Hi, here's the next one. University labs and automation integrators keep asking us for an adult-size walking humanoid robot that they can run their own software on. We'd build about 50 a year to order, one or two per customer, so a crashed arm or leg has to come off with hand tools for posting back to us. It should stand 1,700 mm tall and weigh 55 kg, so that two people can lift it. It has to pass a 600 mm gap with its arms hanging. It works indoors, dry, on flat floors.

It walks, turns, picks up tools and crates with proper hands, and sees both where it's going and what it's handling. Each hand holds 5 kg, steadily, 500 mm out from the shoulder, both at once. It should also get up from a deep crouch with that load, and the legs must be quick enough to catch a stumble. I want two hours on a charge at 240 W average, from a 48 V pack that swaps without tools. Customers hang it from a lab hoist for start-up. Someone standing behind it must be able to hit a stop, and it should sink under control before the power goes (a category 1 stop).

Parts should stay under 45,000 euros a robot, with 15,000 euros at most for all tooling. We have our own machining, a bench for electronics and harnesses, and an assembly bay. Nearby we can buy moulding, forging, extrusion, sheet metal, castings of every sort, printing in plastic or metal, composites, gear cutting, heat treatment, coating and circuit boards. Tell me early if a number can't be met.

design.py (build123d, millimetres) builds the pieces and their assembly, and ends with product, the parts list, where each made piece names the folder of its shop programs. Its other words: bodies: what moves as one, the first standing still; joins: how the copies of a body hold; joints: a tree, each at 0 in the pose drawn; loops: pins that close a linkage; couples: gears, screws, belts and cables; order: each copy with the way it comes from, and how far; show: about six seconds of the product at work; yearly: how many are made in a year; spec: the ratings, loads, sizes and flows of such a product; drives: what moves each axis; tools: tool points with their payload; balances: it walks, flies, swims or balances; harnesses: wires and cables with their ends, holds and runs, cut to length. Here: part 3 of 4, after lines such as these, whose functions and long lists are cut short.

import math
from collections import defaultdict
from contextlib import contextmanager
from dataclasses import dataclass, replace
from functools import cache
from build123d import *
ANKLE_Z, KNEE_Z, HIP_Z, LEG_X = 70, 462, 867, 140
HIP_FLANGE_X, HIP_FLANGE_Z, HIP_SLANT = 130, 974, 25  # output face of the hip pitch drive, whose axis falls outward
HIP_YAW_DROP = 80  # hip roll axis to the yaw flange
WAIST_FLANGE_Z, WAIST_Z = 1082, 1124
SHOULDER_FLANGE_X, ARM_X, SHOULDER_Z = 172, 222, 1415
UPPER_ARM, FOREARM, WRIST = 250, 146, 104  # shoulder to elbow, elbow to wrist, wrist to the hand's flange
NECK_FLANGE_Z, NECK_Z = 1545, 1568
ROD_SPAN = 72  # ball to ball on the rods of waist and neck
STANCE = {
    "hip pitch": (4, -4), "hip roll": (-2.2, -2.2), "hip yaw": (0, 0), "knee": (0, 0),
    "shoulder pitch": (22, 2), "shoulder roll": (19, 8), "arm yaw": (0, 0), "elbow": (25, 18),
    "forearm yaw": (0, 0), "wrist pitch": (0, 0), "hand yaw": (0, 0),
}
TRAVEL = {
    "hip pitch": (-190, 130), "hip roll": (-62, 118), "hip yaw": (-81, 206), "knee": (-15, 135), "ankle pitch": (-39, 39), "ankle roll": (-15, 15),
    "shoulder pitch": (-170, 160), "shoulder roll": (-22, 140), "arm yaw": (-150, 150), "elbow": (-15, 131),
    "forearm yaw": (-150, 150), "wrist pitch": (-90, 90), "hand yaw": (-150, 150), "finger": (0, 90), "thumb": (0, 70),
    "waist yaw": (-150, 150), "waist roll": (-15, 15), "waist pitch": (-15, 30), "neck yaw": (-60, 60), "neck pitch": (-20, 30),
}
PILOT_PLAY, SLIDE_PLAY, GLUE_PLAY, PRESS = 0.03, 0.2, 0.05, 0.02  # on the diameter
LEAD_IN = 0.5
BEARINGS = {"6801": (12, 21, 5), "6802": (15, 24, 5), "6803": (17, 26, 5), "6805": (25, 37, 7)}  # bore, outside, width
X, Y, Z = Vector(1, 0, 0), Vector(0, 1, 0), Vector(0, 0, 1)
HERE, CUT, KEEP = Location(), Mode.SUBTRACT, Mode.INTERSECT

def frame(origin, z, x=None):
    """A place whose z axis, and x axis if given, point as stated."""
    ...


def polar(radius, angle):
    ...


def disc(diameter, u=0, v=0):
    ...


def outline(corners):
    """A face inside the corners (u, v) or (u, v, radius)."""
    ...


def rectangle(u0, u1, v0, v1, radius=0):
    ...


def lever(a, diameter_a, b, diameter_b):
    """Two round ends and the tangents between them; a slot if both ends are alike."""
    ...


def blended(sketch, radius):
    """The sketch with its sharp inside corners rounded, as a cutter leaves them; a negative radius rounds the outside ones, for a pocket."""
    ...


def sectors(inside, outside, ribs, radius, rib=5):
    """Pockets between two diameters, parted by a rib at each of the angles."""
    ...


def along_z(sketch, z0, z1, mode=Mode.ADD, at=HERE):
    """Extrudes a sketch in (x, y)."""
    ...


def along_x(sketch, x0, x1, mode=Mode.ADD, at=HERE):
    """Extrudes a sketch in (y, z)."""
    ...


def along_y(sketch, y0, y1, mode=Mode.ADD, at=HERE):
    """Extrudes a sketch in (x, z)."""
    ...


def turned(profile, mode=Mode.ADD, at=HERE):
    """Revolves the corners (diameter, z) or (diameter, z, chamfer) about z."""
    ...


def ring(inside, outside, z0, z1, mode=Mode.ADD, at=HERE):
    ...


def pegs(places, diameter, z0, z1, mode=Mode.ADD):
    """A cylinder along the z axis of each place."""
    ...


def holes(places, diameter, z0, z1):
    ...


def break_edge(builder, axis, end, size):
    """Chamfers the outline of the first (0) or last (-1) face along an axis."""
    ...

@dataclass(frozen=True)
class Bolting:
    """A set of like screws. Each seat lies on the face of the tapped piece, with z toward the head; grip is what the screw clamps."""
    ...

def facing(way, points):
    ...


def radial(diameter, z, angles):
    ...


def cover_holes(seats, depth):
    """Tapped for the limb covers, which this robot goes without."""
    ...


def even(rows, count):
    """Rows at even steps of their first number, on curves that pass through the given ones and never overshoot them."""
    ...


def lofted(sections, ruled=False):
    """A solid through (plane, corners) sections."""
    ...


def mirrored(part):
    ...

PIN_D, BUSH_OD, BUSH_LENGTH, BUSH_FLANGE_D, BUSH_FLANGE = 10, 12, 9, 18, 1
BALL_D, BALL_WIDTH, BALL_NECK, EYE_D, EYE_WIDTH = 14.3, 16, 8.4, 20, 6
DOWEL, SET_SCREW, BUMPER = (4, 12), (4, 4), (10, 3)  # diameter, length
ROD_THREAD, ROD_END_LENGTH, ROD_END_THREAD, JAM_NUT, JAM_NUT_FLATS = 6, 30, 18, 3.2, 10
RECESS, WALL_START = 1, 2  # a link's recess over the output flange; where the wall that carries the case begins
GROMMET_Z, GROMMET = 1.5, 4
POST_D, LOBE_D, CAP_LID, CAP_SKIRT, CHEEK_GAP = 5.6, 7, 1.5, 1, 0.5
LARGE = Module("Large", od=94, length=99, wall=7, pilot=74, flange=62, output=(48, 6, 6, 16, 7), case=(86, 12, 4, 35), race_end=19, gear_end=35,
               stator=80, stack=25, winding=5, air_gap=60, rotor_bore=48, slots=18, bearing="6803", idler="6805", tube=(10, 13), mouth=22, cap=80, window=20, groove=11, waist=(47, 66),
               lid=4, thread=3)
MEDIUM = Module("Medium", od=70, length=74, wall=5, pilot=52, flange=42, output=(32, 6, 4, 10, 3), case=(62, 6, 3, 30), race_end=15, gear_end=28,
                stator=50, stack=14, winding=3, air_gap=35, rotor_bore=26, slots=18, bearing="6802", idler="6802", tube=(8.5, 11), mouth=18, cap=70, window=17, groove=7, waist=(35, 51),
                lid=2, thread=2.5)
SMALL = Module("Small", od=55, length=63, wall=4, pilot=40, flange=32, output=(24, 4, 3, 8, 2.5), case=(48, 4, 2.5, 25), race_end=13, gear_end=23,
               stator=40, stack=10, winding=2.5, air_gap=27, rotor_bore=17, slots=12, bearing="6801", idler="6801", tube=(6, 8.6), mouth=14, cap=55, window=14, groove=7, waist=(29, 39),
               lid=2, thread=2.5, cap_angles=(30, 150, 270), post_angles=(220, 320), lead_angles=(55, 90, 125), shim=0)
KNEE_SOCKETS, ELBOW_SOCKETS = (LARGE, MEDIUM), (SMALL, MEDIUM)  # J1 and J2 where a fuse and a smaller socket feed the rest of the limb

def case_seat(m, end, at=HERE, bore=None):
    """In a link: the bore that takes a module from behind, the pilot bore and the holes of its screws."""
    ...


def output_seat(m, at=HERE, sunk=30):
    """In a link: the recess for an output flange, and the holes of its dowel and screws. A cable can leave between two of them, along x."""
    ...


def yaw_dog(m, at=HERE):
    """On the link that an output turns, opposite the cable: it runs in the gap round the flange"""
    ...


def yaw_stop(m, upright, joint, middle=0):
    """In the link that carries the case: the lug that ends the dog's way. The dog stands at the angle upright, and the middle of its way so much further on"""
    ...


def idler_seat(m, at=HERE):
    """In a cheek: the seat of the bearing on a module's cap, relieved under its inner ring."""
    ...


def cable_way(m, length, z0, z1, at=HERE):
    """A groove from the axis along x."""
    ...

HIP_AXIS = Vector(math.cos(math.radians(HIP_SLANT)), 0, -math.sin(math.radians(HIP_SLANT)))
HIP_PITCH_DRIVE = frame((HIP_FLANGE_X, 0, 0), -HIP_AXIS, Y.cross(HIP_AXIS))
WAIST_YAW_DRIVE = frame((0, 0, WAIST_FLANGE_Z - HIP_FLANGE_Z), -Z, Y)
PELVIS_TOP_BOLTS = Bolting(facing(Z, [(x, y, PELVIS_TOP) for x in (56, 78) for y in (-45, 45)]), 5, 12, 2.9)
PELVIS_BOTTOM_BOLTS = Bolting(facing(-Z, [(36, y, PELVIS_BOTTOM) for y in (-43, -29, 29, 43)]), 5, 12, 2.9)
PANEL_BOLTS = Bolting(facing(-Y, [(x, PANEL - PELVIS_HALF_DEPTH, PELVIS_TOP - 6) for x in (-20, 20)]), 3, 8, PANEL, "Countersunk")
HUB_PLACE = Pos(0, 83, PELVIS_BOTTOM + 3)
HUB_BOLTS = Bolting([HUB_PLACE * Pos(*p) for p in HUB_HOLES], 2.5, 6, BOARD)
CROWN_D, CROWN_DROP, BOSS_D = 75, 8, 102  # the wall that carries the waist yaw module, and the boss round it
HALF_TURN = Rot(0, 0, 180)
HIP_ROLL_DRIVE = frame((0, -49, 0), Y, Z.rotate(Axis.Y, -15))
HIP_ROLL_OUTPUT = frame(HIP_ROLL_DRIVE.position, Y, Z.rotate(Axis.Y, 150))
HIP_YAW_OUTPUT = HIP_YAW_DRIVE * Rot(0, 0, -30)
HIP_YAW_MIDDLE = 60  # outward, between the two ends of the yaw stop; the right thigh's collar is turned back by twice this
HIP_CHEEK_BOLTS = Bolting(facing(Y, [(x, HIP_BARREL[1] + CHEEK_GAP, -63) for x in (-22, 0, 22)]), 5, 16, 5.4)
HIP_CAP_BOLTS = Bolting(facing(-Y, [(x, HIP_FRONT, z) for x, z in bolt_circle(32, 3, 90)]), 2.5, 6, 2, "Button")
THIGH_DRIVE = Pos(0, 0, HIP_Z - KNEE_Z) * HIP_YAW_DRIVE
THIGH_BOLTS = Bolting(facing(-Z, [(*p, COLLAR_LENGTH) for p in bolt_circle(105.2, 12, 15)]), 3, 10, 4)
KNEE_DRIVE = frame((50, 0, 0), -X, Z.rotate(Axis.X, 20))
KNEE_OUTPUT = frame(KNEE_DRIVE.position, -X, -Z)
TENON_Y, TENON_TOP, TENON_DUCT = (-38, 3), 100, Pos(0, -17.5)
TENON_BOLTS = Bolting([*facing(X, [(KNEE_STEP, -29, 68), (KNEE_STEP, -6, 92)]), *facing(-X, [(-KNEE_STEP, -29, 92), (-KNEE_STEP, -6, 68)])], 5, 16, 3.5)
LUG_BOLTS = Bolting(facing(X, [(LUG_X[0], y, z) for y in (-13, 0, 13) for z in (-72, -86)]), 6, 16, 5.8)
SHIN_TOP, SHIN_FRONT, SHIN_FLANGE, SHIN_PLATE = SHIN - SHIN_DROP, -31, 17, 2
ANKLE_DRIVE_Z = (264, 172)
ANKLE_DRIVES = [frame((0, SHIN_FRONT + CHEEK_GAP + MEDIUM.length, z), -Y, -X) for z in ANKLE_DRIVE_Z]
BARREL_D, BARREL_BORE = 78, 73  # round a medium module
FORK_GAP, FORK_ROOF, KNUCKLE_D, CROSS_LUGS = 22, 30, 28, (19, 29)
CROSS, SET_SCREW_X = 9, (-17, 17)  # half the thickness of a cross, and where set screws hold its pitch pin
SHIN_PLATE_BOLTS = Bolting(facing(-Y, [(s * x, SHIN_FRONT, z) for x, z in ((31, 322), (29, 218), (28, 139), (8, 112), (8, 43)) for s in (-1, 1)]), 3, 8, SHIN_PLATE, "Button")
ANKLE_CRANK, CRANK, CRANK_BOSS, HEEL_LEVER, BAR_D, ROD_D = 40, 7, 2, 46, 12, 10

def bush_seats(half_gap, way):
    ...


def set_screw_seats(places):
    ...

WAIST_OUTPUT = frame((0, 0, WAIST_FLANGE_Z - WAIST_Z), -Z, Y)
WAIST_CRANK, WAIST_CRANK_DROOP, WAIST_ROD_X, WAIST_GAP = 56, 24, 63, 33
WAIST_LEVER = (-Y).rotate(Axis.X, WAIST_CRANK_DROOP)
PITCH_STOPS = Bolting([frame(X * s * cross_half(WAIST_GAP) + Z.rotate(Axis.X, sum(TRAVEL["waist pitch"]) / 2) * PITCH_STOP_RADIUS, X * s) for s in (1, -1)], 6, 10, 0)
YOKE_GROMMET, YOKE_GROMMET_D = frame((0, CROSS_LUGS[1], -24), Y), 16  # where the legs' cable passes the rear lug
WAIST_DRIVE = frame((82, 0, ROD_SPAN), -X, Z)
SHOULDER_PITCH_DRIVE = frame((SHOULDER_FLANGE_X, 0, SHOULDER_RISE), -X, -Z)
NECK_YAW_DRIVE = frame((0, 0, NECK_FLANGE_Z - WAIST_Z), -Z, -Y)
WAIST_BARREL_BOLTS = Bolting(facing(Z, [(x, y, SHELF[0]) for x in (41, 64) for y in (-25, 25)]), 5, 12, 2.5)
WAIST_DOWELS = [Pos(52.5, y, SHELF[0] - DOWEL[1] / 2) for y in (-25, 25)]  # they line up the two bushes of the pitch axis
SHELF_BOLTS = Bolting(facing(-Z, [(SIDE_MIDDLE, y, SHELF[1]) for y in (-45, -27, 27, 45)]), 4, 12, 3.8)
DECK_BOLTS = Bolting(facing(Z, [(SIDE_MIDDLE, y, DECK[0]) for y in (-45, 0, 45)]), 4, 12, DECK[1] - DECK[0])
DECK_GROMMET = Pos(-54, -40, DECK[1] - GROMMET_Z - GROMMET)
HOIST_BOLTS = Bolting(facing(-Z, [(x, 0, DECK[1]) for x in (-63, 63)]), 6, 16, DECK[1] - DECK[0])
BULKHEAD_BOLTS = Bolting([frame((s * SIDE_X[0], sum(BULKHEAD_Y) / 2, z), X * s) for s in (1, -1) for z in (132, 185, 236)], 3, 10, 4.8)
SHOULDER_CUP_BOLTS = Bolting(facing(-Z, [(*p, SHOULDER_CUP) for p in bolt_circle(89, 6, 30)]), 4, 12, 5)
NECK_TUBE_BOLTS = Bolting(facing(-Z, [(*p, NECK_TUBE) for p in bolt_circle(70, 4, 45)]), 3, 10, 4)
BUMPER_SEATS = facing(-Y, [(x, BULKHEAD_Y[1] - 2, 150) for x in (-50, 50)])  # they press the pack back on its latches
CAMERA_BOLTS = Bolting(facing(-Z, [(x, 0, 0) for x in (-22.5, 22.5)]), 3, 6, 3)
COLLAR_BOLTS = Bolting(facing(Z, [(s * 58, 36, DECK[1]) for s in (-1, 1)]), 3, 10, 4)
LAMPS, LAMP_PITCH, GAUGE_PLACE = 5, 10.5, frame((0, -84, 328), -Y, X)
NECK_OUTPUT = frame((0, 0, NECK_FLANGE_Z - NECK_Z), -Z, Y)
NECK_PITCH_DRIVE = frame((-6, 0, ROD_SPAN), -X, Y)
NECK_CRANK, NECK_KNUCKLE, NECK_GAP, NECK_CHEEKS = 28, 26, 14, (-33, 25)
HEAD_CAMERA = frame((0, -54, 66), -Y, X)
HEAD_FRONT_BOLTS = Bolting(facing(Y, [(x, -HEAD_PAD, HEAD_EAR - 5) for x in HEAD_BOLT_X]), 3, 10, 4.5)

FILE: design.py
# ---------------------------------------------------------------- arms

BARREL_MIDDLE = (WALL_START + MEDIUM.length) / 2  # from the output face to the limb's axis
SADDLE, SADDLE_HALF, SADDLE_LIP, COUPLER = 39, 22, 3.5, 8
YAW_DROP = SADDLE + COUPLER  # from a barrel's axis to the next output face
YAW_DRIVE = frame((0, 0, -YAW_DROP), -Z, X)
SADDLE_OUTPUT = frame((YAW_DROP, 0, BARREL_MIDDLE), X, Z)  # the same face, seen from the barrel
SADDLE_BOLTS = Bolting([frame((x, s * SADDLE_HALF, -COUPLER / 2), Y * s) for s in (1, -1) for x in (-19, -10, 10, 19)], 3, 10, SADDLE_LIP, "Button")
CHEEK, IDLE_CHEEK, LID = 7.5, 7, 3.5

SHOULDER_ROLL_DRIVE = frame((0, -BARREL_MIDDLE, 0), Y, -Z)
SHOULDER_ROLL_OUTPUT = frame(SHOULDER_ROLL_DRIVE.position, Y, -X)
SHOULDER_REACH = ARM_X - SHOULDER_FLANGE_X
SHOULDER_PITCH_OUTPUT = frame((-SHOULDER_REACH, 0, 0), -X, -Y)
SHOULDER_BASE = (-SHOULDER_REACH - RECESS, -BARREL_D / 2 - 1.5)
SHOULDER_REAR = MEDIUM.length + CHEEK_GAP - BARREL_MIDDLE
SHOULDER_CHEEK_BOLTS = Bolting(facing(Y, [(sum(SHOULDER_BASE) / 2, SHOULDER_REAR, z) for z in (-9, 9)]), 4, 10, 2.9)
SHOULDER_LID_BOLTS = Bolting(facing(-Z, [(*polar(25.5, a), -CHEEK) for a in (-30, 30, 180)]), 2.5, 6, 1.5)

ARM_TUBE_END, ARM_SPIGOT = 100, 12  # from the yaw module's output face
ELBOW_DRIVE = frame((BARREL_MIDDLE, 0, 0), -X, -Z)
ELBOW_OUTPUT = frame(ELBOW_DRIVE.position, -X, Z)
ARM_TUBE_BOLTS = Bolting(radial(BARREL_BORE, ARM_TUBE_END - ARM_SPIGOT / 2, range(30, 360, 60)), 3, 8, (BARREL_D - BARREL_BORE) / 2 - 0.2, "Countersunk")
ELBOW_WAIST, ELBOW_DUCT, ELBOW_STRAP_END = (13, 46, 62), 58, 70  # half thickness and heights of the block's narrow part
STRAP_HOLES = [(x, y) for x in (51, 65) for y in (-8.5, 8.5)]
ELBOW_STRAP_BOLTS = Bolting(facing(-Z, [(*p, RECESS) for p in STRAP_HOLES]), 4, 12, 4.3)
ELBOW_IDLE_BOLTS = Bolting(facing(Z, [(*p, MEDIUM.length + CHEEK_GAP) for p in STRAP_HOLES[:2]]), 4, 10, 2.9)

FOREARM_D, WRIST_D, FOREARM_END = 68, 61, 64
WRIST_MIDDLE = (WALL_START + SMALL.length) / 2
WRIST_DRIVE = frame((WRIST_MIDDLE, 0, 0), -X, -Z)
WRIST_OUTPUT = frame(WRIST_DRIVE.position, -X, Z)
FOREARM_SEEN = (Pos(0, 0, FOREARM) * YAW_DRIVE).inverse() * WRIST_OUTPUT  # the wrist's output, seen from the forearm tube
WRIST_STRAP_END, WRIST_STRAP_HALF, WRIST_DUCT, WRIST_CHEEK = 58, 16, 44, 5.6
WRIST_HOLES = [(x, y) for x in (40, 53) for y in (-10, 10)]
WRIST_STRAP_BOLTS = Bolting(facing(-Z, [(*p, RECESS) for p in WRIST_HOLES]), 3, 8, 3.6)
WRIST_IDLE_BOLTS = Bolting(facing(Z, [(*p, SMALL.length + CHEEK_GAP) for p in WRIST_HOLES[:2]]), 3, 8, 4)
WRIST_LID_BOLTS = Bolting(facing(-Z, [(*polar(21, a), -WRIST_CHEEK) for a in (-90, 90)]), 2.5, 6, 1.5)
HAND_DRIVE = frame((0, 0, -WRIST), Z, -X)
WRIST_TENON = (22, -31, -40.5)  # half width, shoulder, end
WRIST_TUBE_BOLTS = Bolting(radial(SMALL.od + SLIDE_PLAY, -36, (35, 145, 215, 325)), 3, 8, 2.7, "Countersunk")
ADAPTER_D, CUFF_D = 46, 54
CUFF_BOLTS = Bolting(radial(ADAPTER_D, -5, (0, 90, 180, 270)), 3, 10, (CUFF_D - ADAPTER_D) / 2 - 0.2, "Countersunk")


def make_arm_barrel():
    """Holds the shoulder roll or elbow module, and straddles the coupler on the next output."""
    wide = SADDLE_HALF + SADDLE_LIP
    with BuildPart() as barrel:
        along_z(blended(disc(BARREL_D) + rectangle(0, YAW_DROP - 0.5, -wide, wide), 8.5), WALL_START, MEDIUM.length)
        along_z(rectangle(SADDLE, 60, -SADDLE_HALF, SADDLE_HALF), 0, MEDIUM.length, CUT)
        case_seat(MEDIUM, MEDIUM.length, bore=BARREL_BORE)
        along_x(rectangle(-6.5, 6.5, MEDIUM.length - 24, MEDIUM.length + 9, 4.5), 25, SADDLE, CUT)  # cable notch
        SADDLE_BOLTS.at(SADDLE_OUTPUT).clear()
        cover_holes(radial(BARREL_D, BARREL_MIDDLE, (60, 125, 235, 300)), 4)
    return barrel.part


def make_coupler(m):
    flat = SADDLE_HALF - PILOT_PLAY / 2
    with BuildPart() as coupler:
        along_z(disc(FOREARM_D - 2), -COUPLER, RECESS)
        for s in (1, -1):
            along_z(rectangle(-40, 40, s * flat, s * 40), -COUPLER, 0, CUT)
        output_seat(m)
        holes([HERE], m.mouth, -COUPLER, 0)
        cable_way(m, 28, -COUPLER, -1.5)
        SADDLE_BOLTS.tap()
        yaw_dog(m)
    return coupler.part


def shoulder_outline():
    return disc(BARREL_D - 2) + outline([(0, -BARREL_D / 2 + 1), (0, BARREL_D / 2 - 1), (-31, 35, 10), (SHOULDER_BASE[0], 16), (SHOULDER_BASE[0], -16), (-31, -35, 10)])


def make_shoulder_yoke():
    front = -BARREL_MIDDLE - CHEEK
    with BuildPart() as yoke:
        along_y(shoulder_outline(), front, RECESS - BARREL_MIDDLE)
        break_edge(yoke, Axis.Y, 0, 1)
        along_x(blended(disc(50) + rectangle(RECESS - BARREL_MIDDLE, SHOULDER_REAR, -16, 16), 6.5), *SHOULDER_BASE)
        output_seat(MEDIUM, SHOULDER_PITCH_OUTPUT, sunk=8)
        output_seat(MEDIUM, SHOULDER_ROLL_OUTPUT)
        holes([SHOULDER_ROLL_OUTPUT], MEDIUM.mouth, -CHEEK, 0)
        cable_way(MEDIUM, 50, -5.5, RECESS, SHOULDER_PITCH_OUTPUT)
        cable_way(MEDIUM, 55, -CHEEK, -2.5, SHOULDER_ROLL_OUTPUT)
        SHOULDER_CHEEK_BOLTS.tap()
        SHOULDER_LID_BOLTS.at(SHOULDER_ROLL_OUTPUT).tap(CHEEK + RECESS)
    return yoke.part


def idler_pockets(m, at=HERE):
    along_z(sectors(BEARINGS[m.idler][1] + 8, m.od - 3, (0, 120, 240), 4.5), m.length, m.length + CHEEK_GAP + IDLE_CHEEK - 2, CUT, at)


def make_shoulder_cheek():
    with BuildPart() as cheek:
        along_y(shoulder_outline(), SHOULDER_REAR, SHOULDER_REAR + IDLE_CHEEK)
        break_edge(cheek, Axis.Y, -1, 1)
        idler_seat(MEDIUM, SHOULDER_ROLL_DRIVE)
        idler_pockets(MEDIUM, SHOULDER_ROLL_OUTPUT)
        SHOULDER_CHEEK_BOLTS.clear(sunk=5)
    return cheek.part


def cable_lid(m, diameter, end, cheek, bolts):
    """A keyhole-shaped lid over an output's screws and the cable that leaves it."""
    with BuildPart() as lid:
        along_z(blended(disc(diameter) + rectangle(0, end, -9, 9, 2), 3), -cheek - LID, -cheek)
        break_edge(lid, Axis.Z, 0, 1)
        along_z(disc(m.mouth) + lever((0, 0), 9, (end - 6, 0), 9), -cheek - LID + 1.2, -cheek, CUT)
        bolts.clear(sunk=LID)
    return lid.part


def make_shoulder_lid():
    return cable_lid(MEDIUM, 60, SHOULDER_REACH + RECESS, CHEEK, SHOULDER_LID_BOLTS)


def make_elbow_lid():
    return cable_lid(MEDIUM, 60, ELBOW_STRAP_END - 2, CHEEK, SHOULDER_LID_BOLTS)


def make_wrist_lid():
    return cable_lid(SMALL, 51, WRIST_DUCT + 6, WRIST_CHEEK, WRIST_LID_BOLTS)


def make_upper_arm_tube():
    with BuildPart() as tube:
        turned([(0, WALL_START), (BARREL_D, WALL_START, 1), (BARREL_D, ARM_TUBE_END, 0.3), (0, ARM_TUBE_END)])
        case_seat(MEDIUM, ARM_TUBE_END, bore=BARREL_BORE)
        ARM_TUBE_BOLTS.clear(start=-1)
        yaw_stop(MEDIUM, 90, "arm yaw")
        cover_holes(radial(BARREL_D, 11, (30, 90, 150)) + radial(BARREL_D, 28, [90]), 4)
    return tube.part


def make_elbow_block():
    """Round where it enters the upper arm's tube, and scooped fore and aft so that the forearm can fold."""
    tube = Pos(0, 0, UPPER_ARM) * YAW_DRIVE
    top, (half, bottom, neck) = UPPER_ARM - YAW_DROP - ARM_TUBE_END, ELBOW_WAIST
    spigot = BARREL_BORE - SLIDE_PLAY / 2
    with BuildPart() as block:
        turned([(0, bottom), (BARREL_D, bottom), (BARREL_D, top), (spigot, top), (spigot, top + ARM_SPIGOT, LEAD_IN), (62, top + ARM_SPIGOT), (62, top - 6), (0, top - 6)])
        for s in (1, -1):
            along_x(outline([(s * half, bottom), (s * half, neck + 9, 14), (s * 40, top - 5), (s * 40, bottom)]), -40, 40, CUT)
        along_z(rectangle(0, ELBOW_STRAP_END, -30, 30), -10, RECESS, CUT, ELBOW_OUTPUT)  # the drive strap butts on this shoulder
        along_z(rectangle(0, ELBOW_DUCT + 0.5, -30, 30), MEDIUM.length + CHEEK_GAP, 90, CUT, ELBOW_OUTPUT)
        along_z(lever((-14.5, 0), 20, (14.5, 0), 20), bottom + 3, top, CUT)
        along_z(lever((-11, 0), 38, (11, 0), 38), neck + 20, top, CUT)
        holes([ELBOW_OUTPUT * Pos(ELBOW_DUCT, 0)], 11, 0, 20)
        ELBOW_STRAP_BOLTS.at(ELBOW_OUTPUT).tap()
        ELBOW_IDLE_BOLTS.at(ELBOW_OUTPUT).tap()
        ARM_TUBE_BOLTS.at(tube).tap(8)
    return block.part


def strap_outline(diameter, half, end):
    return disc(diameter) + outline([polar(diameter / 2, -60), (end - 14, -half, 12), (end, -half, 3), (end, half, 3), (end - 14, half, 12), polar(diameter / 2, 60)])


def drive_strap(m, shape, cheek, duct, bolts, lid_bolts):
    with BuildPart() as strap:
        along_z(shape, -cheek, RECESS)
        break_edge(strap, Axis.Z, 0, 1)
        output_seat(m)
        holes([HERE], m.mouth, -cheek, 0)
        cable_way(m, duct, -cheek, -2)
        along_z(lever((duct - 4, 0), 9, (duct, 0), 9), -cheek, RECESS, CUT)
        bolts.clear(sunk=cheek)
        lid_bolts.tap(cheek + RECESS)
    return strap.part


def idle_strap(m, shape, bolts):
    with BuildPart() as strap:
        along_z(shape, m.length + CHEEK_GAP, m.length + CHEEK_GAP + IDLE_CHEEK)
        break_edge(strap, Axis.Z, -1, 1)
        idler_seat(m)
        idler_pockets(m)
        bolts.clear(sunk=IDLE_CHEEK)
    return strap.part


def make_elbow_drive_strap():
    return drive_strap(MEDIUM, strap_outline(BARREL_D - 4, 15, ELBOW_STRAP_END), CHEEK, ELBOW_DUCT, ELBOW_STRAP_BOLTS, SHOULDER_LID_BOLTS)


def make_elbow_idle_strap():
    return idle_strap(MEDIUM, strap_outline(BARREL_D - 4, 15, ELBOW_DUCT), ELBOW_IDLE_BOLTS)


def make_wrist_drive_strap():
    return drive_strap(SMALL, strap_outline(WRIST_D - 3, WRIST_STRAP_HALF, WRIST_STRAP_END), WRIST_CHEEK, WRIST_DUCT, WRIST_STRAP_BOLTS, WRIST_LID_BOLTS)


def make_wrist_idle_strap():
    return idle_strap(SMALL, strap_outline(WRIST_D - 3, WRIST_STRAP_HALF, WRIST_DUCT + 2), WRIST_IDLE_BOLTS)


def make_forearm_tube():
    with BuildPart() as tube:
        turned([(0, WALL_START), (FOREARM_D, WALL_START, 1), (FOREARM_D, FOREARM_END, LEAD_IN), (0, FOREARM_END)])
        case_seat(SMALL, FOREARM_END)
        holes([HERE], FOREARM_D - 5, SMALL.front + 3, 37)
        yaw_stop(SMALL, 0, "forearm yaw")
        cover_holes(radial(FOREARM_D, 12, (90, 270)), 4)
        along_z(rectangle(0, WRIST_STRAP_END + 0.5, -30, 30), -10, RECESS, CUT, FOREARM_SEEN)
        along_z(rectangle(0, WRIST_DUCT + 2.5, -30, 30), SMALL.length + CHEEK_GAP, 80, CUT, FOREARM_SEEN)
        along_z(lever((20, 0), 11, (WRIST_DUCT + 1, 0), 11), 0, 8, CUT, FOREARM_SEEN)
        WRIST_STRAP_BOLTS.at(FOREARM_SEEN).tap(8)
        WRIST_IDLE_BOLTS.at(FOREARM_SEEN).tap(8)
    return tube.part


def wrist_barrel_outline(grow=0):
    half, _, end = WRIST_TENON
    return disc(WRIST_D + 2 * grow) + rectangle(-half - grow, half + grow, end, 0)


def make_wrist_barrel():
    _, shoulder, end = WRIST_TENON
    reach = WRIST_MIDDLE - WALL_START
    with BuildPart() as barrel:
        along_x(blended(wrist_barrel_outline(), 6.5), -reach, reach)
        ring(SMALL.od + SLIDE_PLAY - PILOT_PLAY, 90, end, shoulder, CUT)
        case_seat(SMALL, SMALL.length, WRIST_DRIVE)
        along_z(rectangle(-40, -12, -6.5, 6.5, 4.5), end, -20, CUT)  # cable notch
        WRIST_TUBE_BOLTS.tap()
    return barrel.part


def make_wrist_tube():
    end = WRIST + WRIST_TENON[1]
    with BuildPart() as tube:
        turned([(0, WALL_START), (WRIST_D, WALL_START, 1), (WRIST_D, end, LEAD_IN), (0, end)])
        case_seat(SMALL, end)
        yaw_stop(SMALL, 180, "hand yaw")
        WRIST_TUBE_BOLTS.at(HAND_DRIVE.inverse()).clear(start=-1)
    return tube.part


def make_hand_adapter():
    with BuildPart() as adapter:
        turned([(SMALL.mouth, RECESS), (CUFF_D, RECESS), (CUFF_D, -0.5), (ADAPTER_D - PILOT_PLAY, -0.5), (ADAPTER_D - PILOT_PLAY, -10, LEAD_IN), (SMALL.mouth, -10)])
        output_seat(SMALL)
        CUFF_BOLTS.tap()
        yaw_dog(SMALL)
    return adapter.part


# ---------------------------------------------------------------- left hand, about the middle of its flange; the palm faces -x

# z, palm side, back side, half breadth, corner radius
PALM_ROWS = [(-104, 2, 24, 41, 8), (-85, -3, 26, 42, 11), (-60, -12, 26, 40, 16), (-38, -21, 23, 30, 19), (-22, -23, 23, 23, 22)]
FINGERS = ("index", "middle", "ring", "little")
KNUCKLES = [Vector(13, y, z) for y, z in ((-30, -101), (-10, -104), (10, -102), (30, -97))]
FINGER_WIDTH, FINGER = 17, [((0, 0), 19), ((1, -34), 17), ((-8, -57), 15), ((-22, -70), 12)]  # joints (x, z) and their thickness
THUMB_ROOT, THUMB_HINGE = Vector(-10, -27, -50), Vector(-10, -43, -52)
THUMB = [((0, 0), 21), ((-9, -36), 18), ((-8, -68), 14)]
HAND_SOCKET_Z = -30


def digit(joints, width):
    with BuildPart() as finger:
        for k, (a, b) in enumerate(zip(joints, joints[1:])):
            link = along_y(lever(*a, *b), k * 0.75 - width / 2, width / 2 - k * 0.75, Mode.PRIVATE)
            add(link.fillet(4.5 - k / 4, [edge for face in link.faces().filter_by(Axis.Y) for edge in face.edges()]))
        holes([frame((0, 0, 0), Y)], 4.3, -width, width)
    return finger.part


def make_finger():
    return digit(FINGER, FINGER_WIDTH)


def make_thumb():
    return digit(THUMB, FINGER_WIDTH)


def make_thumb_base():
    """Swings about the hand's length; the thumb curls on its pin."""
    hinge = THUMB_HINGE - THUMB_ROOT
    with BuildPart() as base:
        ring(4.3, 14, -10, 8)
        pegs([frame(hinge, Y)], 4.2, -FINGER_WIDTH / 2, -hinge.Y - 5)
    return base.part


@cache
def make_left_palm():
    with BuildPart() as palm:
        add(lofted([(Plane.XY.offset(z), [(x0, -half, r), (x1, -half, r), (x1, half, r), (x0, half, r)]) for z, x0, x1, half, r in even(PALM_ROWS, 8)]))
        turned([(0, -24), (CUFF_D - 6, -24), (CUFF_D, -14), (CUFF_D, -0.5), (0, -0.5)])
        turned([(0, HAND_SOCKET_Z), (28, HAND_SOCKET_Z), (28, -10.5), (ADAPTER_D, -10.5), (ADAPTER_D, 0), (0, 0)], CUT)
        for knuckle in KNUCKLES:
            along_y(rectangle(-40, 40, -30, 12), -FINGER_WIDTH / 2 - 0.2, FINGER_WIDTH / 2 + 0.2, CUT, Pos(knuckle))
            pegs([frame(knuckle, Y)], 4.2, -10, 10)
        along_z(outline([(-40, -30), (22, -30), (22, -7.3), (8, -7.3), (8, 16), (-40, 16)]), -60, 11, CUT, Pos(THUMB_ROOT))
        pegs([Pos(THUMB_ROOT)], 4.2, -10, 14)
        CUFF_BOLTS.clear(start=-1)
    return palm.part


def make_right_palm():
    return mirrored(make_left_palm())


# ---------------------------------------------------------------- putting it together
# Places are given for the upright robot. Each call adds a copy, its body, and its step in the order of assembly.

STRIDE_DIP = 2.4
POSE, PLACES, BODIES = {"pelvis": Pos(0, 0, -STRIDE_DIP)}, defaultdict(list), defaultdict(list, pelvis=[])
JOINTS, JOINS, LOOPS, COUPLES, DRIVES, TOOLS, HARNESSES = ([] for _ in range(7))
BENCHES = [[]]  # the robot's steps, then those of the groups that are being built aside
SIDES = {"left": 1, "right": -1}
# ratio, rated and peak torque in N m, and degrees a second at a module's output
RATINGS = {
    ("Large", "planetary"): (40, 86, 330, 600), ("Large short", "planetary"): (40, 50, 170, 600), ("Medium", "planetary"): (70, 26, 75, 510),
    ("Medium", "strain wave"): (-160, 50, 100, 225), ("Medium short", "strain wave"): (-160, 32, 84, 225), ("Small", "strain wave"): (-100, 12, 36, 240),
}
# the mouth that each grommet fits, and its bore
GROMMETS = {"Large": (LARGE, 5), "Knee": (LARGE, 3.4), "Medium": (MEDIUM, 3), "Small": (SMALL, 2.2), "Waist": (MEDIUM, 5.6), "Thigh": (SMALL, 5), "Deck": (SMALL, 3)}


def turned_by(place, way):
    return (place * Pos(way)).position - place.position


def point(body, place, at=(0, 0, 0)):
    return (POSE[body] * place * Pos(at)).position


def direction(body, place, way):
    return turned_by(POSE[body] * place, way)


def put(piece, body, place):
    PLACES[piece].append(POSE[body] * place)
    BODIES[body].append(f"{piece}-{len(PLACES[piece])}")
    return BODIES[body][-1]


def bring(copies, body, place, way, travel):
    BENCHES[-1].append({"put": copies, "from": direction(body, place, way), "travel": travel})


def fit(piece, body, place, way=Z, travel=130, **joins):
    """Puts one copy, from the way given in its own coordinates; press=, glue= and the like name what it is joined to."""
    copy = put(piece, body, place)
    bring([copy], body, place, way, travel)
    JOINS.extend([copy, other, how] for how, other in joins.items())
    return copy


def screw(bolts, body, place, sunk=12):
    """Drives a set of screws, a step for each direction."""
    steps = defaultdict(list)
    for seat in bolts.at(place).seats:
        copy = put(f"{bolts.head} screw M{bolts.d}x{bolts.length} with thread lock", body, seat * Pos(0, 0, bolts.grip))
        steps[tuple(round(v, 6) for v in seat.z_axis.direction)].append(copy)
    for way, copies in steps.items():
        bring(copies, body, HERE, way, bolts.length + sunk)
    return copy


@contextmanager
def aside(name, body, place, way, travel=130):
    """Builds a group on the bench, then brings it in."""
    BENCHES.append([])
    yield
    steps = BENCHES.pop()
    BENCHES[-1].append({"group": name, "steps": steps})
    bring(["@" + name], body, place, way, travel)


def hinge(name, on, moves, at, axis, limits=None, angle=0):
    POSE[moves] = POSE[on] * Pos(at) * Location((0, 0, 0), tuple(axis), angle) * Pos(-at)
    JOINTS.append({"name": name, "type": "hinge", "on": on, "moves": moves, "at": point(on, Pos(at)), "axis": direction(on, HERE, axis)})
    if limits:
        JOINTS[-1]["range"] = [round(limit - angle, 1) for limit in limits]


def limb(side, root, chain):
    """Hinges a chain of (joint, body, point, axis), given for the left side."""
    s, on = SIDES[side], root
    for joint, body, at, axis in chain:
        hinge(f"{side} {joint}", on, f"{side} {body}", Vector(s * at[0], *at[1:]), Vector(axis.X, s * axis.Y, s * axis.Z), TRAVEL[joint], STANCE[joint][s < 0])
        if joint == "hip pitch":  # the leg swings through its whole range once the arm is lifted aside
            JOINTS[-1]["after"] = {f"{side} shoulder roll": 110}
        on = f"{side} {body}"
    return [f"{side} {link[1]}" for link in chain]


def bearing(size, place, inner_body, outer_body, way=Z, travel=60):
    rings = [put(f"Bearing {size} {which} ring", body, place) for which, body in (("inner", inner_body), ("outer", outer_body))]
    bring(rings, inner_body, place, way, travel)
    return rings


class Drive:
    """Builds a joint module, and screws its case into the link that has just been put."""

    def __init__(self, joint, m, gearing, case, output, place, cable=None, short=False, board=None):
        self.name, self.m, self.case, self.output, self.place, self.prewired = joint, m, case, output, place, False
        motor = m.name + " short" * short
        self.sockets = dict(zip(("J1", "J2"), {"Knee": KNEE_SOCKETS, "Elbow": ELBOW_SOCKETS}.get(board, (m, m))))
        ratio, rated, peak, speed = RATINGS[motor, gearing]
        driven, rotor, size = next(j for j in JOINTS if j["name"] == joint), f"{joint} rotor", m.name
        forward = direction(case, place, Z).dot(driven["axis"]) * (1 if driven["on"] == case else -1)
        hinge(rotor, case, rotor, place.position, turned_by(place, Z) * round(forward))
        with aside(f"{joint} module", case, place, Z):
            housing = fit(f"{size} housing", case, place)
            stator = fit(f"{motor} stator", case, place, glue=housing)
            with aside(rotor, rotor, place, Z):  # the bearings are pressed on by their inner rings, and slide into their seats
                shaft = fit(f"{size} rotor shaft", rotor, place)
                magnets = fit(f"{motor} rotor", rotor, place, glue=shaft)
                front = bearing(m.bearing, place * Pos(0, 0, m.floor - BEARINGS[m.bearing][2]), rotor, case, -Z)
                rear = bearing(m.bearing, place * Pos(0, 0, m.rear), rotor, case)
            fit(f"{size} wave spring", case, place * Pos(0, 0, m.rear + BEARINGS[m.bearing][2]))
            shield = fit(f"{size} end shield", case, place)
            fit(f"{size} motor encoder magnet", rotor, place, press=shaft)
            reducer = [put(f"{size} {gearing} {part}", body, place) for part, body in (("case", case), ("output", output), ("input", rotor))]
            self.clocked = [reducer[1]]
            bring(reducer, case, place, -Z, 40)
            screw(m.closing_bolts, case, place)
            tube = fit(f"{size} cable tube", output, place, press=reducer[1])
            fit(f"{size} output encoder magnet", output, place, press=tube)
            if m is not SMALL:
                fit(f"{size} heat pad", case, place, glue=shield)
            with aside(f"{joint} board", case, place, Z):
                self.board = fit(f"{board or size} drive board", case, place * Pos(0, 0, m.board), solder=stator)
                if cable not in ("none", "Waist"):
                    self.relief = fit(f"{cable or size} board grommet", case, place * Pos(0, 0, m.board), Z, 10, press=self.board)
            self.built = screw(m.board_bolts, case, place)
            if cable != "none":
                self.grommet = self.built = fit(f"{cable or size} cable grommet", output, place, -Z, 20, press=reducer[1])
            if m.shim:
                self.clocked.append(fit(f"{size} friction shim", output, place, -Z, 10))
        self.mounted = screw(m.case_bolts, case, place)
        JOINS.extend([[front[1], housing, "glue"], [front[0], shaft, "press"], [rear[0], shaft, "press"]])
        COUPLES.append({"follows": rotor, "drive": joint, "ratio": ratio, "between": [reducer[2], reducer[1]], "unit": True})
        DRIVES.append({"joint": joint, "by": [stator, magnets], "rated": rated, "peak": peak, "speed": speed, "brake": False})

    def bolt(self, clocked):
        """Screws the next link to the output flange, whose dowel is turned to suit it."""
        self.out = clocked
        for piece, _, number in (copy.rpartition("-") for copy in self.clocked):
            PLACES[piece][int(number) - 1] = POSE[self.output] * clocked
        self.bolted = screw(self.m.output_bolts, self.output, clocked)

    def close(self, kind="cap", travel=25):
        self.prewired = len(BENCHES) > 1 or kind == "through cap"  # closed before its leads are laid, with their ends plugged in
        fit(f"{self.m.name} {kind}", self.case, self.place, Z, travel)
        screw(self.m.cap_bolts, self.case, self.place, 30 if kind == "journal cap" else 22)

    def idler(self, cheek, place, travel):
        """Closes the module with a journal cap, and slides a cheek with its bearing on."""
        self.close("journal cap")
        with aside(f"{self.name} idle cheek", self.case, self.place, Z, travel):
            seat = fit(cheek, self.output, place)
            _, outer = bearing(self.m.idler, self.place * Pos(0, 0, self.m.length + CHEEK_GAP), self.case, self.output, -Z, 15)
        JOINS.append([outer, seat, "press"])


def bushes(link, body, place, half_gap, way):
    for seat in bush_seats(half_gap, way):
        fit("Flanged bush", body, place * seat, Z, BUSH_LENGTH + 1, press=link)


def pitch_pin(length, body, place, way, screws=SET_SCREW_X):
    """A pin that slides in from the way given, and its set screws."""
    fit(f"Dowel pin {PIN_D}x{length}", body, place * frame(way * -length / 2, way), Z, length + 32)
    copies = [put("Set screw with thread lock", body, place * seat) for seat in set_screw_seats(screws)]
    bring(copies, body, place, -Y, 12)
    return copies[-1]


def cross(piece, body, place, lugs, lug_body):
    """Sets a cross between two lugs, on its roll pins."""
    bushes(lugs, lug_body, place, CROSS_LUGS[0], Y)
    copy = fit(piece, body, place, Z, 40)
    for way in (Y, -Y):
        fit(f"Dowel pin {PIN_D}x20", body, place * frame(way * 7, way), Z, 52, press=copy)


def ball_screw(body, seat):
    return screw(Bolting([seat], ROD_THREAD, 25, BALL_WIDTH), body, HERE)


def rod(name, piece, crank, top_seat, base, bottom_seat, way):
    """A rod with its two ends, from a crank to the link that it works; each seat is the face that a ball is screwed against."""
    balls = [(body, seat * Pos(0, 0, BALL_WIDTH / 2)) for body, seat in ((crank, top_seat), (base, bottom_seat))]
    top, bottom = (point(*ball) for ball in balls)
    up = (top - bottom).normalized()
    POSE[name] = HERE
    JOINTS.append({"name": name, "type": "ball", "on": crank, "moves": name, "at": top, "axis": up})
    LOOPS.append({"between": [name, base], "at": bottom, "axis": up, "type": "ball"})
    with aside(name, base, HERE, way, 30):
        fit(piece, name, frame(bottom + up * ROD_END_THREAD, up))
        for ball, out in zip(balls, (up, -up)):
            eye = frame(point(*ball), out, direction(*ball, Z).cross(out))
            fit("Jam nut", name, eye * Pos(0, 0, -ROD_END_THREAD), Z, 10)
            bring([put("Rod end", name, eye), put("Rod end ball", *ball)], name, eye, Z, ROD_END_LENGTH)
    ball_screw(crank, top_seat)
    ball_screw(base, bottom_seat)

def crank_angle(output, radius, ball_z, target, span):
    """The turn of a crank about z that brings its ball to a distance of span from the target."""
    x, y, z = (output.inverse() * Pos(target)).position
    swing = math.degrees(math.acos((x * x + y * y + (z - ball_z) ** 2 + radius**2 - span**2) / (2 * radius * math.hypot(x, y))))
    return min((math.degrees(math.atan2(y, x)) + s * swing for s in (1, -1)), key=abs)


def for_side(place, s):
    """A left-side place, or its mirror image with y turned over so that it stays right-handed."""
    flip = lambda v: Vector(s * v.X, v.Y, v.Z)
    return frame(flip(place.position), flip(turned_by(place, Z)), flip(turned_by(place, X)))


PELVIS, WAIST, NECK = Pos(0, 0, HIP_FLANGE_Z), Pos(0, 0, WAIST_Z), Pos(0, 0, NECK_Z)
TURN = {1: HERE, -1: HALF_TURN}
CRANK_TRAVEL = {"ankle": (-52, 46), "waist": (-22, 30)}  # a pair of cranks pitches its cross joint by turning together, and rolls it by turning apart


def build_pelvis():
    hinge("waist yaw", "pelvis", "waist", WAIST.position, Z, TRAVEL["waist yaw"])
    fit("Pelvis top", "pelvis", PELVIS)
    waist = Drive("waist yaw", MEDIUM, "strain wave", "pelvis", "waist", PELVIS * WAIST_YAW_DRIVE, "Waist")
    waist.close("through cap")
    hips = {}
    for side, s in SIDES.items():
        limb(side, "pelvis", [("hip pitch", "hip", (HIP_FLANGE_X, 0, HIP_FLANGE_Z), HIP_AXIS), ("hip roll", "hip yoke", (LEG_X, 0, HIP_Z), -Y),
                              ("hip yaw", "thigh", (LEG_X, 0, HIP_Z - HIP_YAW_DROP), Z), ("knee", "shin", (LEG_X, 0, KNEE_Z), X)])
        place = PELVIS * TURN[s] * HIP_PITCH_DRIVE
        with aside(f"{side} pelvis half", "pelvis", PELVIS, X * s, 100):
            fit("Pelvis half", "pelvis", place)
            hips[side] = Drive(f"{side} hip pitch", LARGE, "planetary", "pelvis", f"{side} hip", place)
            hips[side].close(travel=90)
        screw(PELVIS_TOP_BOLTS, "pelvis", PELVIS * TURN[s])
    fit("Pelvis bottom", "pelvis", PELVIS, -Z, 30)
    for s in TURN:
        screw(PELVIS_BOTTOM_BOLTS, "pelvis", PELVIS * TURN[s])
    hub = fit("Hub board", "pelvis", PELVIS * HUB_PLACE, Z, 30)
    wire_pelvis(hub, waist, hips, screw(HUB_BOLTS, "pelvis", PELVIS))
    fit("Pelvis panel", "pelvis", PELVIS, -Y, 20)
    screw(PANEL_BOLTS, "pelvis", PELVIS)
    return hub, waist, hips


def build_leg(side, pitch):
    s, (hip, yoke, thigh, shin) = SIDES[side], (f"{side} {body}" for body in ("hip", "hip yoke", "thigh", "shin"))
    at_hip, at_knee, at_ankle = (Pos(s * LEG_X, 0, z) for z in (HIP_Z, KNEE_Z, ANKLE_Z))
    with aside(hip, hip, pitch.place, -Z, 30):
        fit(f"{side.title()} hip link", hip, at_hip)
        roll = Drive(f"{side} hip roll", LARGE, "planetary", hip, yoke, at_hip * for_side(HIP_ROLL_DRIVE, s))
    pitch.bolt(pitch.place)
    with aside(thigh, yoke, at_hip, -Y):
        fit("Thigh collar", thigh, at_knee * THIGH_DRIVE * Rot(0, 0, (s - 1) * HIP_YAW_MIDDLE))
        yaw = Drive(f"{side} hip yaw", LARGE, "planetary", thigh, yoke, at_knee * THIGH_DRIVE, short=True)
        yaw.close()
        casting = fit("Thigh", thigh, at_knee, -Z, 70)
        screw(THIGH_BOLTS, thigh, yaw.place)
        fit("Hip yoke", yoke, at_hip, Z, 20)
        yaw.bolt(at_hip * HIP_YAW_OUTPUT)
    roll.bolt(at_hip * HIP_ROLL_OUTPUT)
    roll.idler("Hip cheek", at_hip, 20)
    screw(HIP_CHEEK_BOLTS, yoke, at_hip)
    if side == "left":  # the right leg goes without its cap and guard
        fit("Hip cap", yoke, at_hip, -Y, 10)
        screw(HIP_CAP_BOLTS, yoke, at_hip)
        fit("Thigh guard", thigh, at_knee, -Y, 60, glue=casting)
    with aside(f"{side} knee barrel", thigh, at_knee, -Z, 70):
        barrel = fit(f"{side.title()} knee barrel", thigh, at_knee)
        knee = Drive(f"{side} knee", LARGE, "planetary", thigh, shin, at_knee * for_side(KNEE_DRIVE, s), "Knee", board="Knee")
        grommet = fit("Thigh cable grommet", thigh, at_knee * TENON_DUCT * Pos(0, 0, TENON_TOP - GROMMET_Z - GROMMET), Z, 10, press=barrel)
    barrel_in = screw(TENON_BOLTS, thigh, at_knee)
    fit("Knee cup", shin, at_knee * TURN[s], X, 50)
    knee.bolt(at_knee * TURN[s] * KNEE_OUTPUT)

    up = turned_by(POSE[shin].inverse(), Z)
    ankle, foot = f"{side} ankle cross", f"{side} foot"
    hinge(f"{side} ankle pitch", shin, ankle, at_ankle.position, X, TRAVEL["ankle pitch"], math.degrees(math.atan2(-up.Y, up.Z)))
    hinge(f"{side} ankle roll", ankle, foot, at_ankle.position, Y, TRAVEL["ankle roll"], math.degrees(math.asin(up.X)))
    ankles, rods = [], []
    with aside(shin, shin, at_ankle, -Z, 50):
        link = fit("Shin", shin, at_ankle)
        for which, way, seat, span in zip(("upper", "lower"), (s, -s), ANKLE_DRIVES, ANKLE_DRIVE_Z):
            crank, output = f"{side} {which} ankle crank", at_ankle * frame(seat.position, -Y, X * way)
            heel = at_ankle * frame((way * (ANKLE_CRANK - BALL_WIDTH / 2), HEEL_LEVER, 0), X * way)
            angle = crank_angle(POSE[shin] * output, ANKLE_CRANK, -CRANK - CRANK_BOSS - BALL_WIDTH / 2, point(foot, heel, Z * BALL_WIDTH / 2), span)
            hinge(crank, shin, crank, output.position, -Y * way, CRANK_TRAVEL["ankle"], angle * way)
            ankles.append(Drive(crank, MEDIUM, "planetary", shin, crank, at_ankle * for_side(seat, s), "none"))
            fit("Ankle crank", crank, output, -Z, 10)
            ankles[-1].bolt(output)
            rods.append((f"{side} {which} ankle rod", f"{which.title()} ankle rod", crank, output * frame((ANKLE_CRANK, 0, -CRANK - CRANK_BOSS), -Z), foot, heel, Y))
        bushes(link, shin, at_ankle, FORK_GAP, X)
    shin_on = screw(LUG_BOLTS, shin, at_knee * TURN[s])
    knee.idler("Knee strap", at_knee * TURN[s], 40)
    screw(LUG_BOLTS, shin, at_knee * TURN[-s])
    wire_leg(side, pitch, roll, yaw, knee, *ankles, grommet, barrel_in, shin_on)
    for drive in ankles:
        drive.close()
    plate = Pos(0, SHIN_FRONT - SHIN_PLATE / 2)
    fit("Shin plate", shin, at_ankle * plate * TURN[s] * plate.inverse(), -Y * s, 40)
    screw(SHIN_PLATE_BOLTS, shin, at_ankle)
    with aside(foot, shin, at_ankle, -Z, 50):
        sole = fit("Sole", foot, at_ankle)
        lugs = fit("Foot frame", foot, at_ankle, glue=sole)
        fit("Shoe", foot, at_ankle, glue=sole)
        cross("Ankle cross", ankle, at_ankle, lugs, foot)
        fit("Heel bar", foot, at_ankle * frame((0, HEEL_LEVER, 0), X), Z, 60, press=lugs)
    pitch_pin(60, ankle, at_ankle, X * s)
    for entry in rods:
        rod(*entry)


def build_chest(waist):
    hinge("waist roll", "waist", "waist cross", WAIST.position, Y, TRAVEL["waist roll"])
    hinge("waist pitch", "waist cross", "chest", WAIST.position, X, TRAVEL["waist pitch"])
    seat = PELVIS * WAIST_YAW_DRIVE * Pos(0, 0, CROWN_DROP)
    inner, outer = put("Waist bearing inner ring", "waist", seat), put("Waist bearing outer ring", "pelvis", seat)
    bring([inner, outer], "pelvis", PELVIS, Z, 30)
    JOINS.append([outer, "Pelvis top-1", "glue"])  # the retaining compound sets with the yoke screwed down, so that ring and reducer share one axis
    yoke = fit("Waist yoke", "waist", WAIST, Z, 30, glue=inner)
    waist.bolt(WAIST * WAIST_OUTPUT)
    fit("Yoke grommet", "waist", WAIST * YOKE_GROMMET, Z, 15, press=yoke)
    cross("Waist cross", "waist cross", WAIST, yoke, "waist")
    fit("Waist bar", "waist", WAIST * frame(WAIST_LEVER * WAIST_CRANK, X), Z, 100, press=yoke)
    drives, rods = [], []
    with aside("chest frame", "chest", WAIST, Z, 50):
        fit("Chest shelf", "chest", WAIST)
        sides = []
        for s in TURN:
            sides.append(fit("Chest side", "chest", WAIST * TURN[s], Z, 20))
            screw(SHELF_BOLTS, "chest", WAIST * TURN[s])
        for side, s in SIDES.items():
            crank, place = f"{side} waist crank", WAIST * TURN[s]
            output = frame((place * WAIST_DRIVE).position, -X * s, WAIST_LEVER)
            hinge(crank, "chest", crank, output.position, -X, CRANK_TRAVEL["waist"])
            with aside(f"{side} waist barrel", "chest", WAIST, -Z, 40):
                barrel = fit("Waist barrel", "chest", place)
                for dowel in WAIST_DOWELS:
                    fit(f"Dowel pin {DOWEL[0]}x{DOWEL[1]}", "chest", place * dowel, Z, 20, press=barrel)
                fit("Flanged bush", "chest", place * bush_seats(WAIST_GAP, X)[0], Z, 10, press=barrel)
                drives.append(Drive(crank, MEDIUM, "strain wave", "chest", crank, place * WAIST_DRIVE, "none"))
                drives[-1].close()
                fit("Waist crank", crank, output, -Z, 20)
                drives[-1].bolt(output)
            screw(WAIST_BARREL_BOLTS, "chest", place)
            seat = WAIST_ROD_X + BALL_WIDTH / 2
            rods.append((f"{side} waist rod", "Short rod", crank, output * Pos(WAIST_CRANK, 0, WAIST_DRIVE.position.X - seat), "waist",
                         WAIST * frame(WAIST_LEVER * WAIST_CRANK + X * s * (seat - BALL_WIDTH), X * s), -Y))
        bulkhead = fit("Chest bulkhead", "chest", WAIST, -Y, 60)
        screw(BULKHEAD_BOLTS, "chest", WAIST)
        for seat in BUMPER_SEATS:
            fit("Battery bumper", "chest", WAIST * seat, -Z, 20, glue=bulkhead)
    pitch_pin(80, "waist cross", WAIST, X)
    screw(PITCH_STOPS, "waist cross", WAIST)
    for entry in rods:
        rod(*entry)
    return drives, sides


def saddled_yaw(joint, m, tube, case, output, place, way, turn=HERE):
    """A tube with its yaw module and the coupler on its output, set into the saddle of the barrel above."""
    clocked = place * frame(YAW_DRIVE.position, -Z, way)
    with aside(case, output, place, -Z, 20):
        fit(tube, case, place * YAW_DRIVE * turn)
        drive = Drive(joint, m, "strain wave", case, output, place * YAW_DRIVE, short=m is MEDIUM)
        drive.close(travel=50)
        fit(f"{m.name} coupler", output, clocked, -Z, 10)
        drive.bolt(clocked)
    drive.saddled = screw(SADDLE_BOLTS, output, clocked)
    return drive


def build_arm(side):
    s, elbow_z = SIDES[side], SHOULDER_Z - UPPER_ARM
    heights = (SHOULDER_Z, elbow_z, elbow_z - FOREARM, elbow_z - FOREARM - WRIST)
    shoulder, barrel, upper, elbow, forearm, wrist, hand = limb(side, "chest", [
        ("shoulder pitch", "shoulder", (SHOULDER_FLANGE_X, 0, SHOULDER_Z), X), ("shoulder roll", "shoulder barrel", (ARM_X, 0, SHOULDER_Z), -Y),
        ("arm yaw", "upper arm", (ARM_X, 0, SHOULDER_Z - YAW_DROP), Z), ("elbow", "elbow barrel", (ARM_X, 0, elbow_z), -X), ("forearm yaw", "forearm", (ARM_X, 0, elbow_z - YAW_DROP), Z),
        ("wrist pitch", "wrist", (ARM_X, 0, heights[2]), X), ("hand yaw", "hand", (ARM_X, 0, heights[3]), Z)])
    at_shoulder, at_elbow, at_wrist, at_hand = (Pos(s * ARM_X, 0, z) * TURN[s] for z in heights)
    at_yoke = Pos(at_shoulder.position) * Rot(0, 90 - 90 * s, 0)
    seat = WAIST * TURN[s] * SHOULDER_PITCH_DRIVE
    with aside(f"{side} shoulder cup", "chest", seat, -Z, 20):
        fit("Shoulder cup", "chest", seat)
        pitch = Drive(f"{side} shoulder pitch", MEDIUM, "strain wave", "chest", shoulder, seat)
        pitch.close(travel=40)
    screw(SHOULDER_CUP_BOLTS, "chest", seat)
    fit("Shoulder yoke", shoulder, at_yoke, X, 20)
    pitch.bolt(at_yoke * SHOULDER_PITCH_OUTPUT)
    with aside(barrel, shoulder, at_yoke, Y):
        fit("Arm barrel", barrel, Pos(at_shoulder.position) * SHOULDER_ROLL_DRIVE)
        roll = Drive(f"{side} shoulder roll", MEDIUM, "strain wave", barrel, shoulder, Pos(at_shoulder.position) * SHOULDER_ROLL_DRIVE)
    roll.bolt(at_yoke * SHOULDER_ROLL_OUTPUT)
    yaw = saddled_yaw(f"{side} arm yaw", MEDIUM, "Upper arm tube", upper, barrel, at_shoulder, Y * s, TURN[s])
    roll.idler("Shoulder cheek", at_yoke, 20)
    screw(SHOULDER_CHEEK_BOLTS, shoulder, at_yoke)
    fit("Shoulder lid", shoulder, roll.out, -Z, 10)
    screw(SHOULDER_LID_BOLTS, shoulder, roll.out)
    fit("Elbow block", upper, at_elbow, -Z, 20)
    screw(ARM_TUBE_BOLTS, upper, yaw.place)

    fit("Elbow drive strap", upper, at_elbow * ELBOW_OUTPUT, -Z, 10)
    screw(ELBOW_STRAP_BOLTS, upper, at_elbow * ELBOW_OUTPUT)
    with aside(elbow, upper, at_elbow, -X, 10):
        fit("Arm barrel", elbow, at_elbow * ELBOW_DRIVE)
        bend = Drive(f"{side} elbow", MEDIUM, "strain wave", elbow, upper, at_elbow * ELBOW_DRIVE, short=True, board="Elbow")
    bend.bolt(at_elbow * ELBOW_OUTPUT)
    twist = saddled_yaw(f"{side} forearm yaw", SMALL, "Forearm tube", forearm, elbow, at_elbow, -X)
    bend.idler("Elbow idle strap", bend.out, 10)
    screw(ELBOW_IDLE_BOLTS, upper, bend.out)
    fit("Elbow lid", upper, bend.out, -Z, 10)
    screw(SHOULDER_LID_BOLTS, upper, bend.out)

    fit("Wrist drive strap", forearm, at_wrist * WRIST_OUTPUT, -Z, 10)
    screw(WRIST_STRAP_BOLTS, forearm, at_wrist * WRIST_OUTPUT)
    with aside(wrist, forearm, at_wrist, -X, 70):
        fit("Wrist barrel", wrist, at_wrist)
        nod = Drive(f"{side} wrist pitch", SMALL, "strain wave", wrist, forearm, at_wrist * WRIST_DRIVE)
    nod.bolt(at_wrist * WRIST_OUTPUT)
    with aside(f"{side} wrist tube", wrist, at_wrist, -Z, 20):
        fit("Wrist tube", wrist, at_wrist * HAND_DRIVE)
        spin = Drive(f"{side} hand yaw", SMALL, "strain wave", wrist, hand, at_wrist * HAND_DRIVE)
        spin.close(travel=35)
    tube_on = screw(WRIST_TUBE_BOLTS, wrist, at_wrist)
    nod.idler("Wrist idle strap", nod.out, 10)
    screw(WRIST_IDLE_BOLTS, forearm, nod.out)
    fit("Wrist lid", forearm, nod.out, -Z, 10)
    screw(WRIST_LID_BOLTS, forearm, nod.out)
    fit("Hand adapter", hand, spin.place, -Z, 10)
    spin.bolt(spin.place)
    palm = build_hand(side, Pos(at_hand.position))
    screw(CUFF_BOLTS, hand, spin.place)
    wire_arm(side, pitch, roll, yaw, bend, twist, nod, spin, tube_on, palm)
    return pitch


def build_hand(side, place):
    """A bought hand: six screw actuators curl the fingers, and curl and swing the thumb. Each digit's linked joints move as one piece"""
    s, hand = SIDES[side], f"{side} hand"
    spot = lambda v: place * Pos(s * v.X, v.Y, v.Z)
    parts = [put(f"{side.title()} palm", hand, place)]
    moving = [(f"{name} finger", "Finger", hand, spot(at) * TURN[s], Y * s, "finger") for name, at in zip(FINGERS, KNUCKLES)]
    moving += [("thumb swing", "Thumb base", hand, spot(THUMB_ROOT), -Z * s, "thumb"), ("thumb", "Thumb", f"{side} thumb swing", spot(THUMB_HINGE) * TURN[s], Y * s, "thumb")]
    for name, piece, on, at, axis, travel in moving:
        hinge(f"{side} {name}", on, f"{side} {name}", at.position, axis, TRAVEL[travel])
        parts.append(put(piece, f"{side} {name}", at))
        by = [parts[0 if on == hand else -2], parts[-1]]
        DRIVES.append({"joint": f"{side} {name}", "by": by, "rated": 0.8, "peak": 1.1, "speed": 90})
    bring(parts, hand, place, -Z, 20)
    TOOLS.append({"on": parts[0], "at": point(hand, spot(Vector(-3, 0, -85))), "payload_kg": 5})
    return parts[0]


def build_head():
    hinge("neck yaw", "chest", "neck", NECK.position, Z, TRAVEL["neck yaw"])
    hinge("neck pitch", "neck", "head", NECK.position, X, TRAVEL["neck pitch"])
    hinge("neck crank", "head", "neck crank", (NECK * NECK_PITCH_DRIVE).position, -X, TRAVEL["neck pitch"])
    with aside("deck", "chest", WAIST, Z, 20):
        deck = fit("Chest deck", "chest", WAIST)
        for seat in HOIST_BOLTS.seats:
            fit("Hoist post", "chest", WAIST * Pos(seat.position), Z, 20)
        screw(HOIST_BOLTS, "chest", WAIST)
    for s in TURN:
        screw(DECK_BOLTS, "chest", WAIST * TURN[s])
    grommet = fit("Deck cable grommet", "chest", WAIST * DECK_GROMMET, Z, 10, press=deck)
    with aside("neck tube", "chest", WAIST, Z, 20):
        fit("Neck tube", "chest", WAIST * NECK_YAW_DRIVE)
        yaw = Drive("neck yaw", SMALL, "strain wave", "chest", "neck", WAIST * NECK_YAW_DRIVE)
        yaw.close(travel=35)
    screw(NECK_TUBE_BOLTS, "chest", yaw.place)
    with aside("collar", "chest", WAIST, Z):
        collar = fit("Collar", "chest", WAIST)
        gauge = fit("Charge gauge", "chest", WAIST * GAUGE_PLACE, -Z, 20, glue=collar)
    screw(COLLAR_BOLTS, "chest", WAIST)
    fit("Neck post", "neck", NECK, Z, 10)
    yaw.bolt(NECK * NECK_OUTPUT)
    with aside("head bracket", "head", NECK, Z, 40):
        bracket = fit("Head bracket", "head", NECK)
        bushes(bracket, "head", NECK, NECK_GAP, X)
        nod = Drive("neck crank", SMALL, "strain wave", "head", "neck crank", NECK * NECK_PITCH_DRIVE, "none")
        fit("Neck crank", "neck crank", nod.place, -Z, 30)
        nod.bolt(nod.place)
    pinned = pitch_pin(45, "neck", NECK, X, [0])
    nod.close()
    seat = nod.place * frame((NECK_CRANK, 0, -CRANK - CRANK_BOSS), -Z)
    rod("neck rod", "Short rod", "neck crank", seat, "neck", Pos(0, 0, -ROD_SPAN) * seat, X)
    with aside("visor", "head", NECK, -Y, 90):
        visor = fit("Visor", "head", NECK)
        for seat in HEAD_FRONT_BOLTS.seats:
            fit("Threaded insert", "head", NECK * seat, Z, 10, press=visor)  # melted in by its knurl
        fit("Head crown", "head", NECK, (Z - Y).normalized(), 60, glue=visor)
        for side, s in SIDES.items():
            fit(f"{side.title()} head side", "head", NECK, Vector(s, -0.15, 0.3).normalized(), 60, glue=visor)
        fit("Chin", "head", NECK, -(Y + Z).normalized(), 60, glue=visor)
        camera = depth_camera("head", NECK * HEAD_CAMERA)
    visor_on = screw(HEAD_FRONT_BOLTS, "head", NECK)
    return yaw, nod, pinned, gauge, camera, grommet, visor_on


def depth_camera(body, place):
    parts = [put("Depth camera", body, place), put("Camera window", body, place)]
    bring(parts, body, place, Z, 30)
    screw(CAMERA_BOLTS, body, place)
    return parts[0]
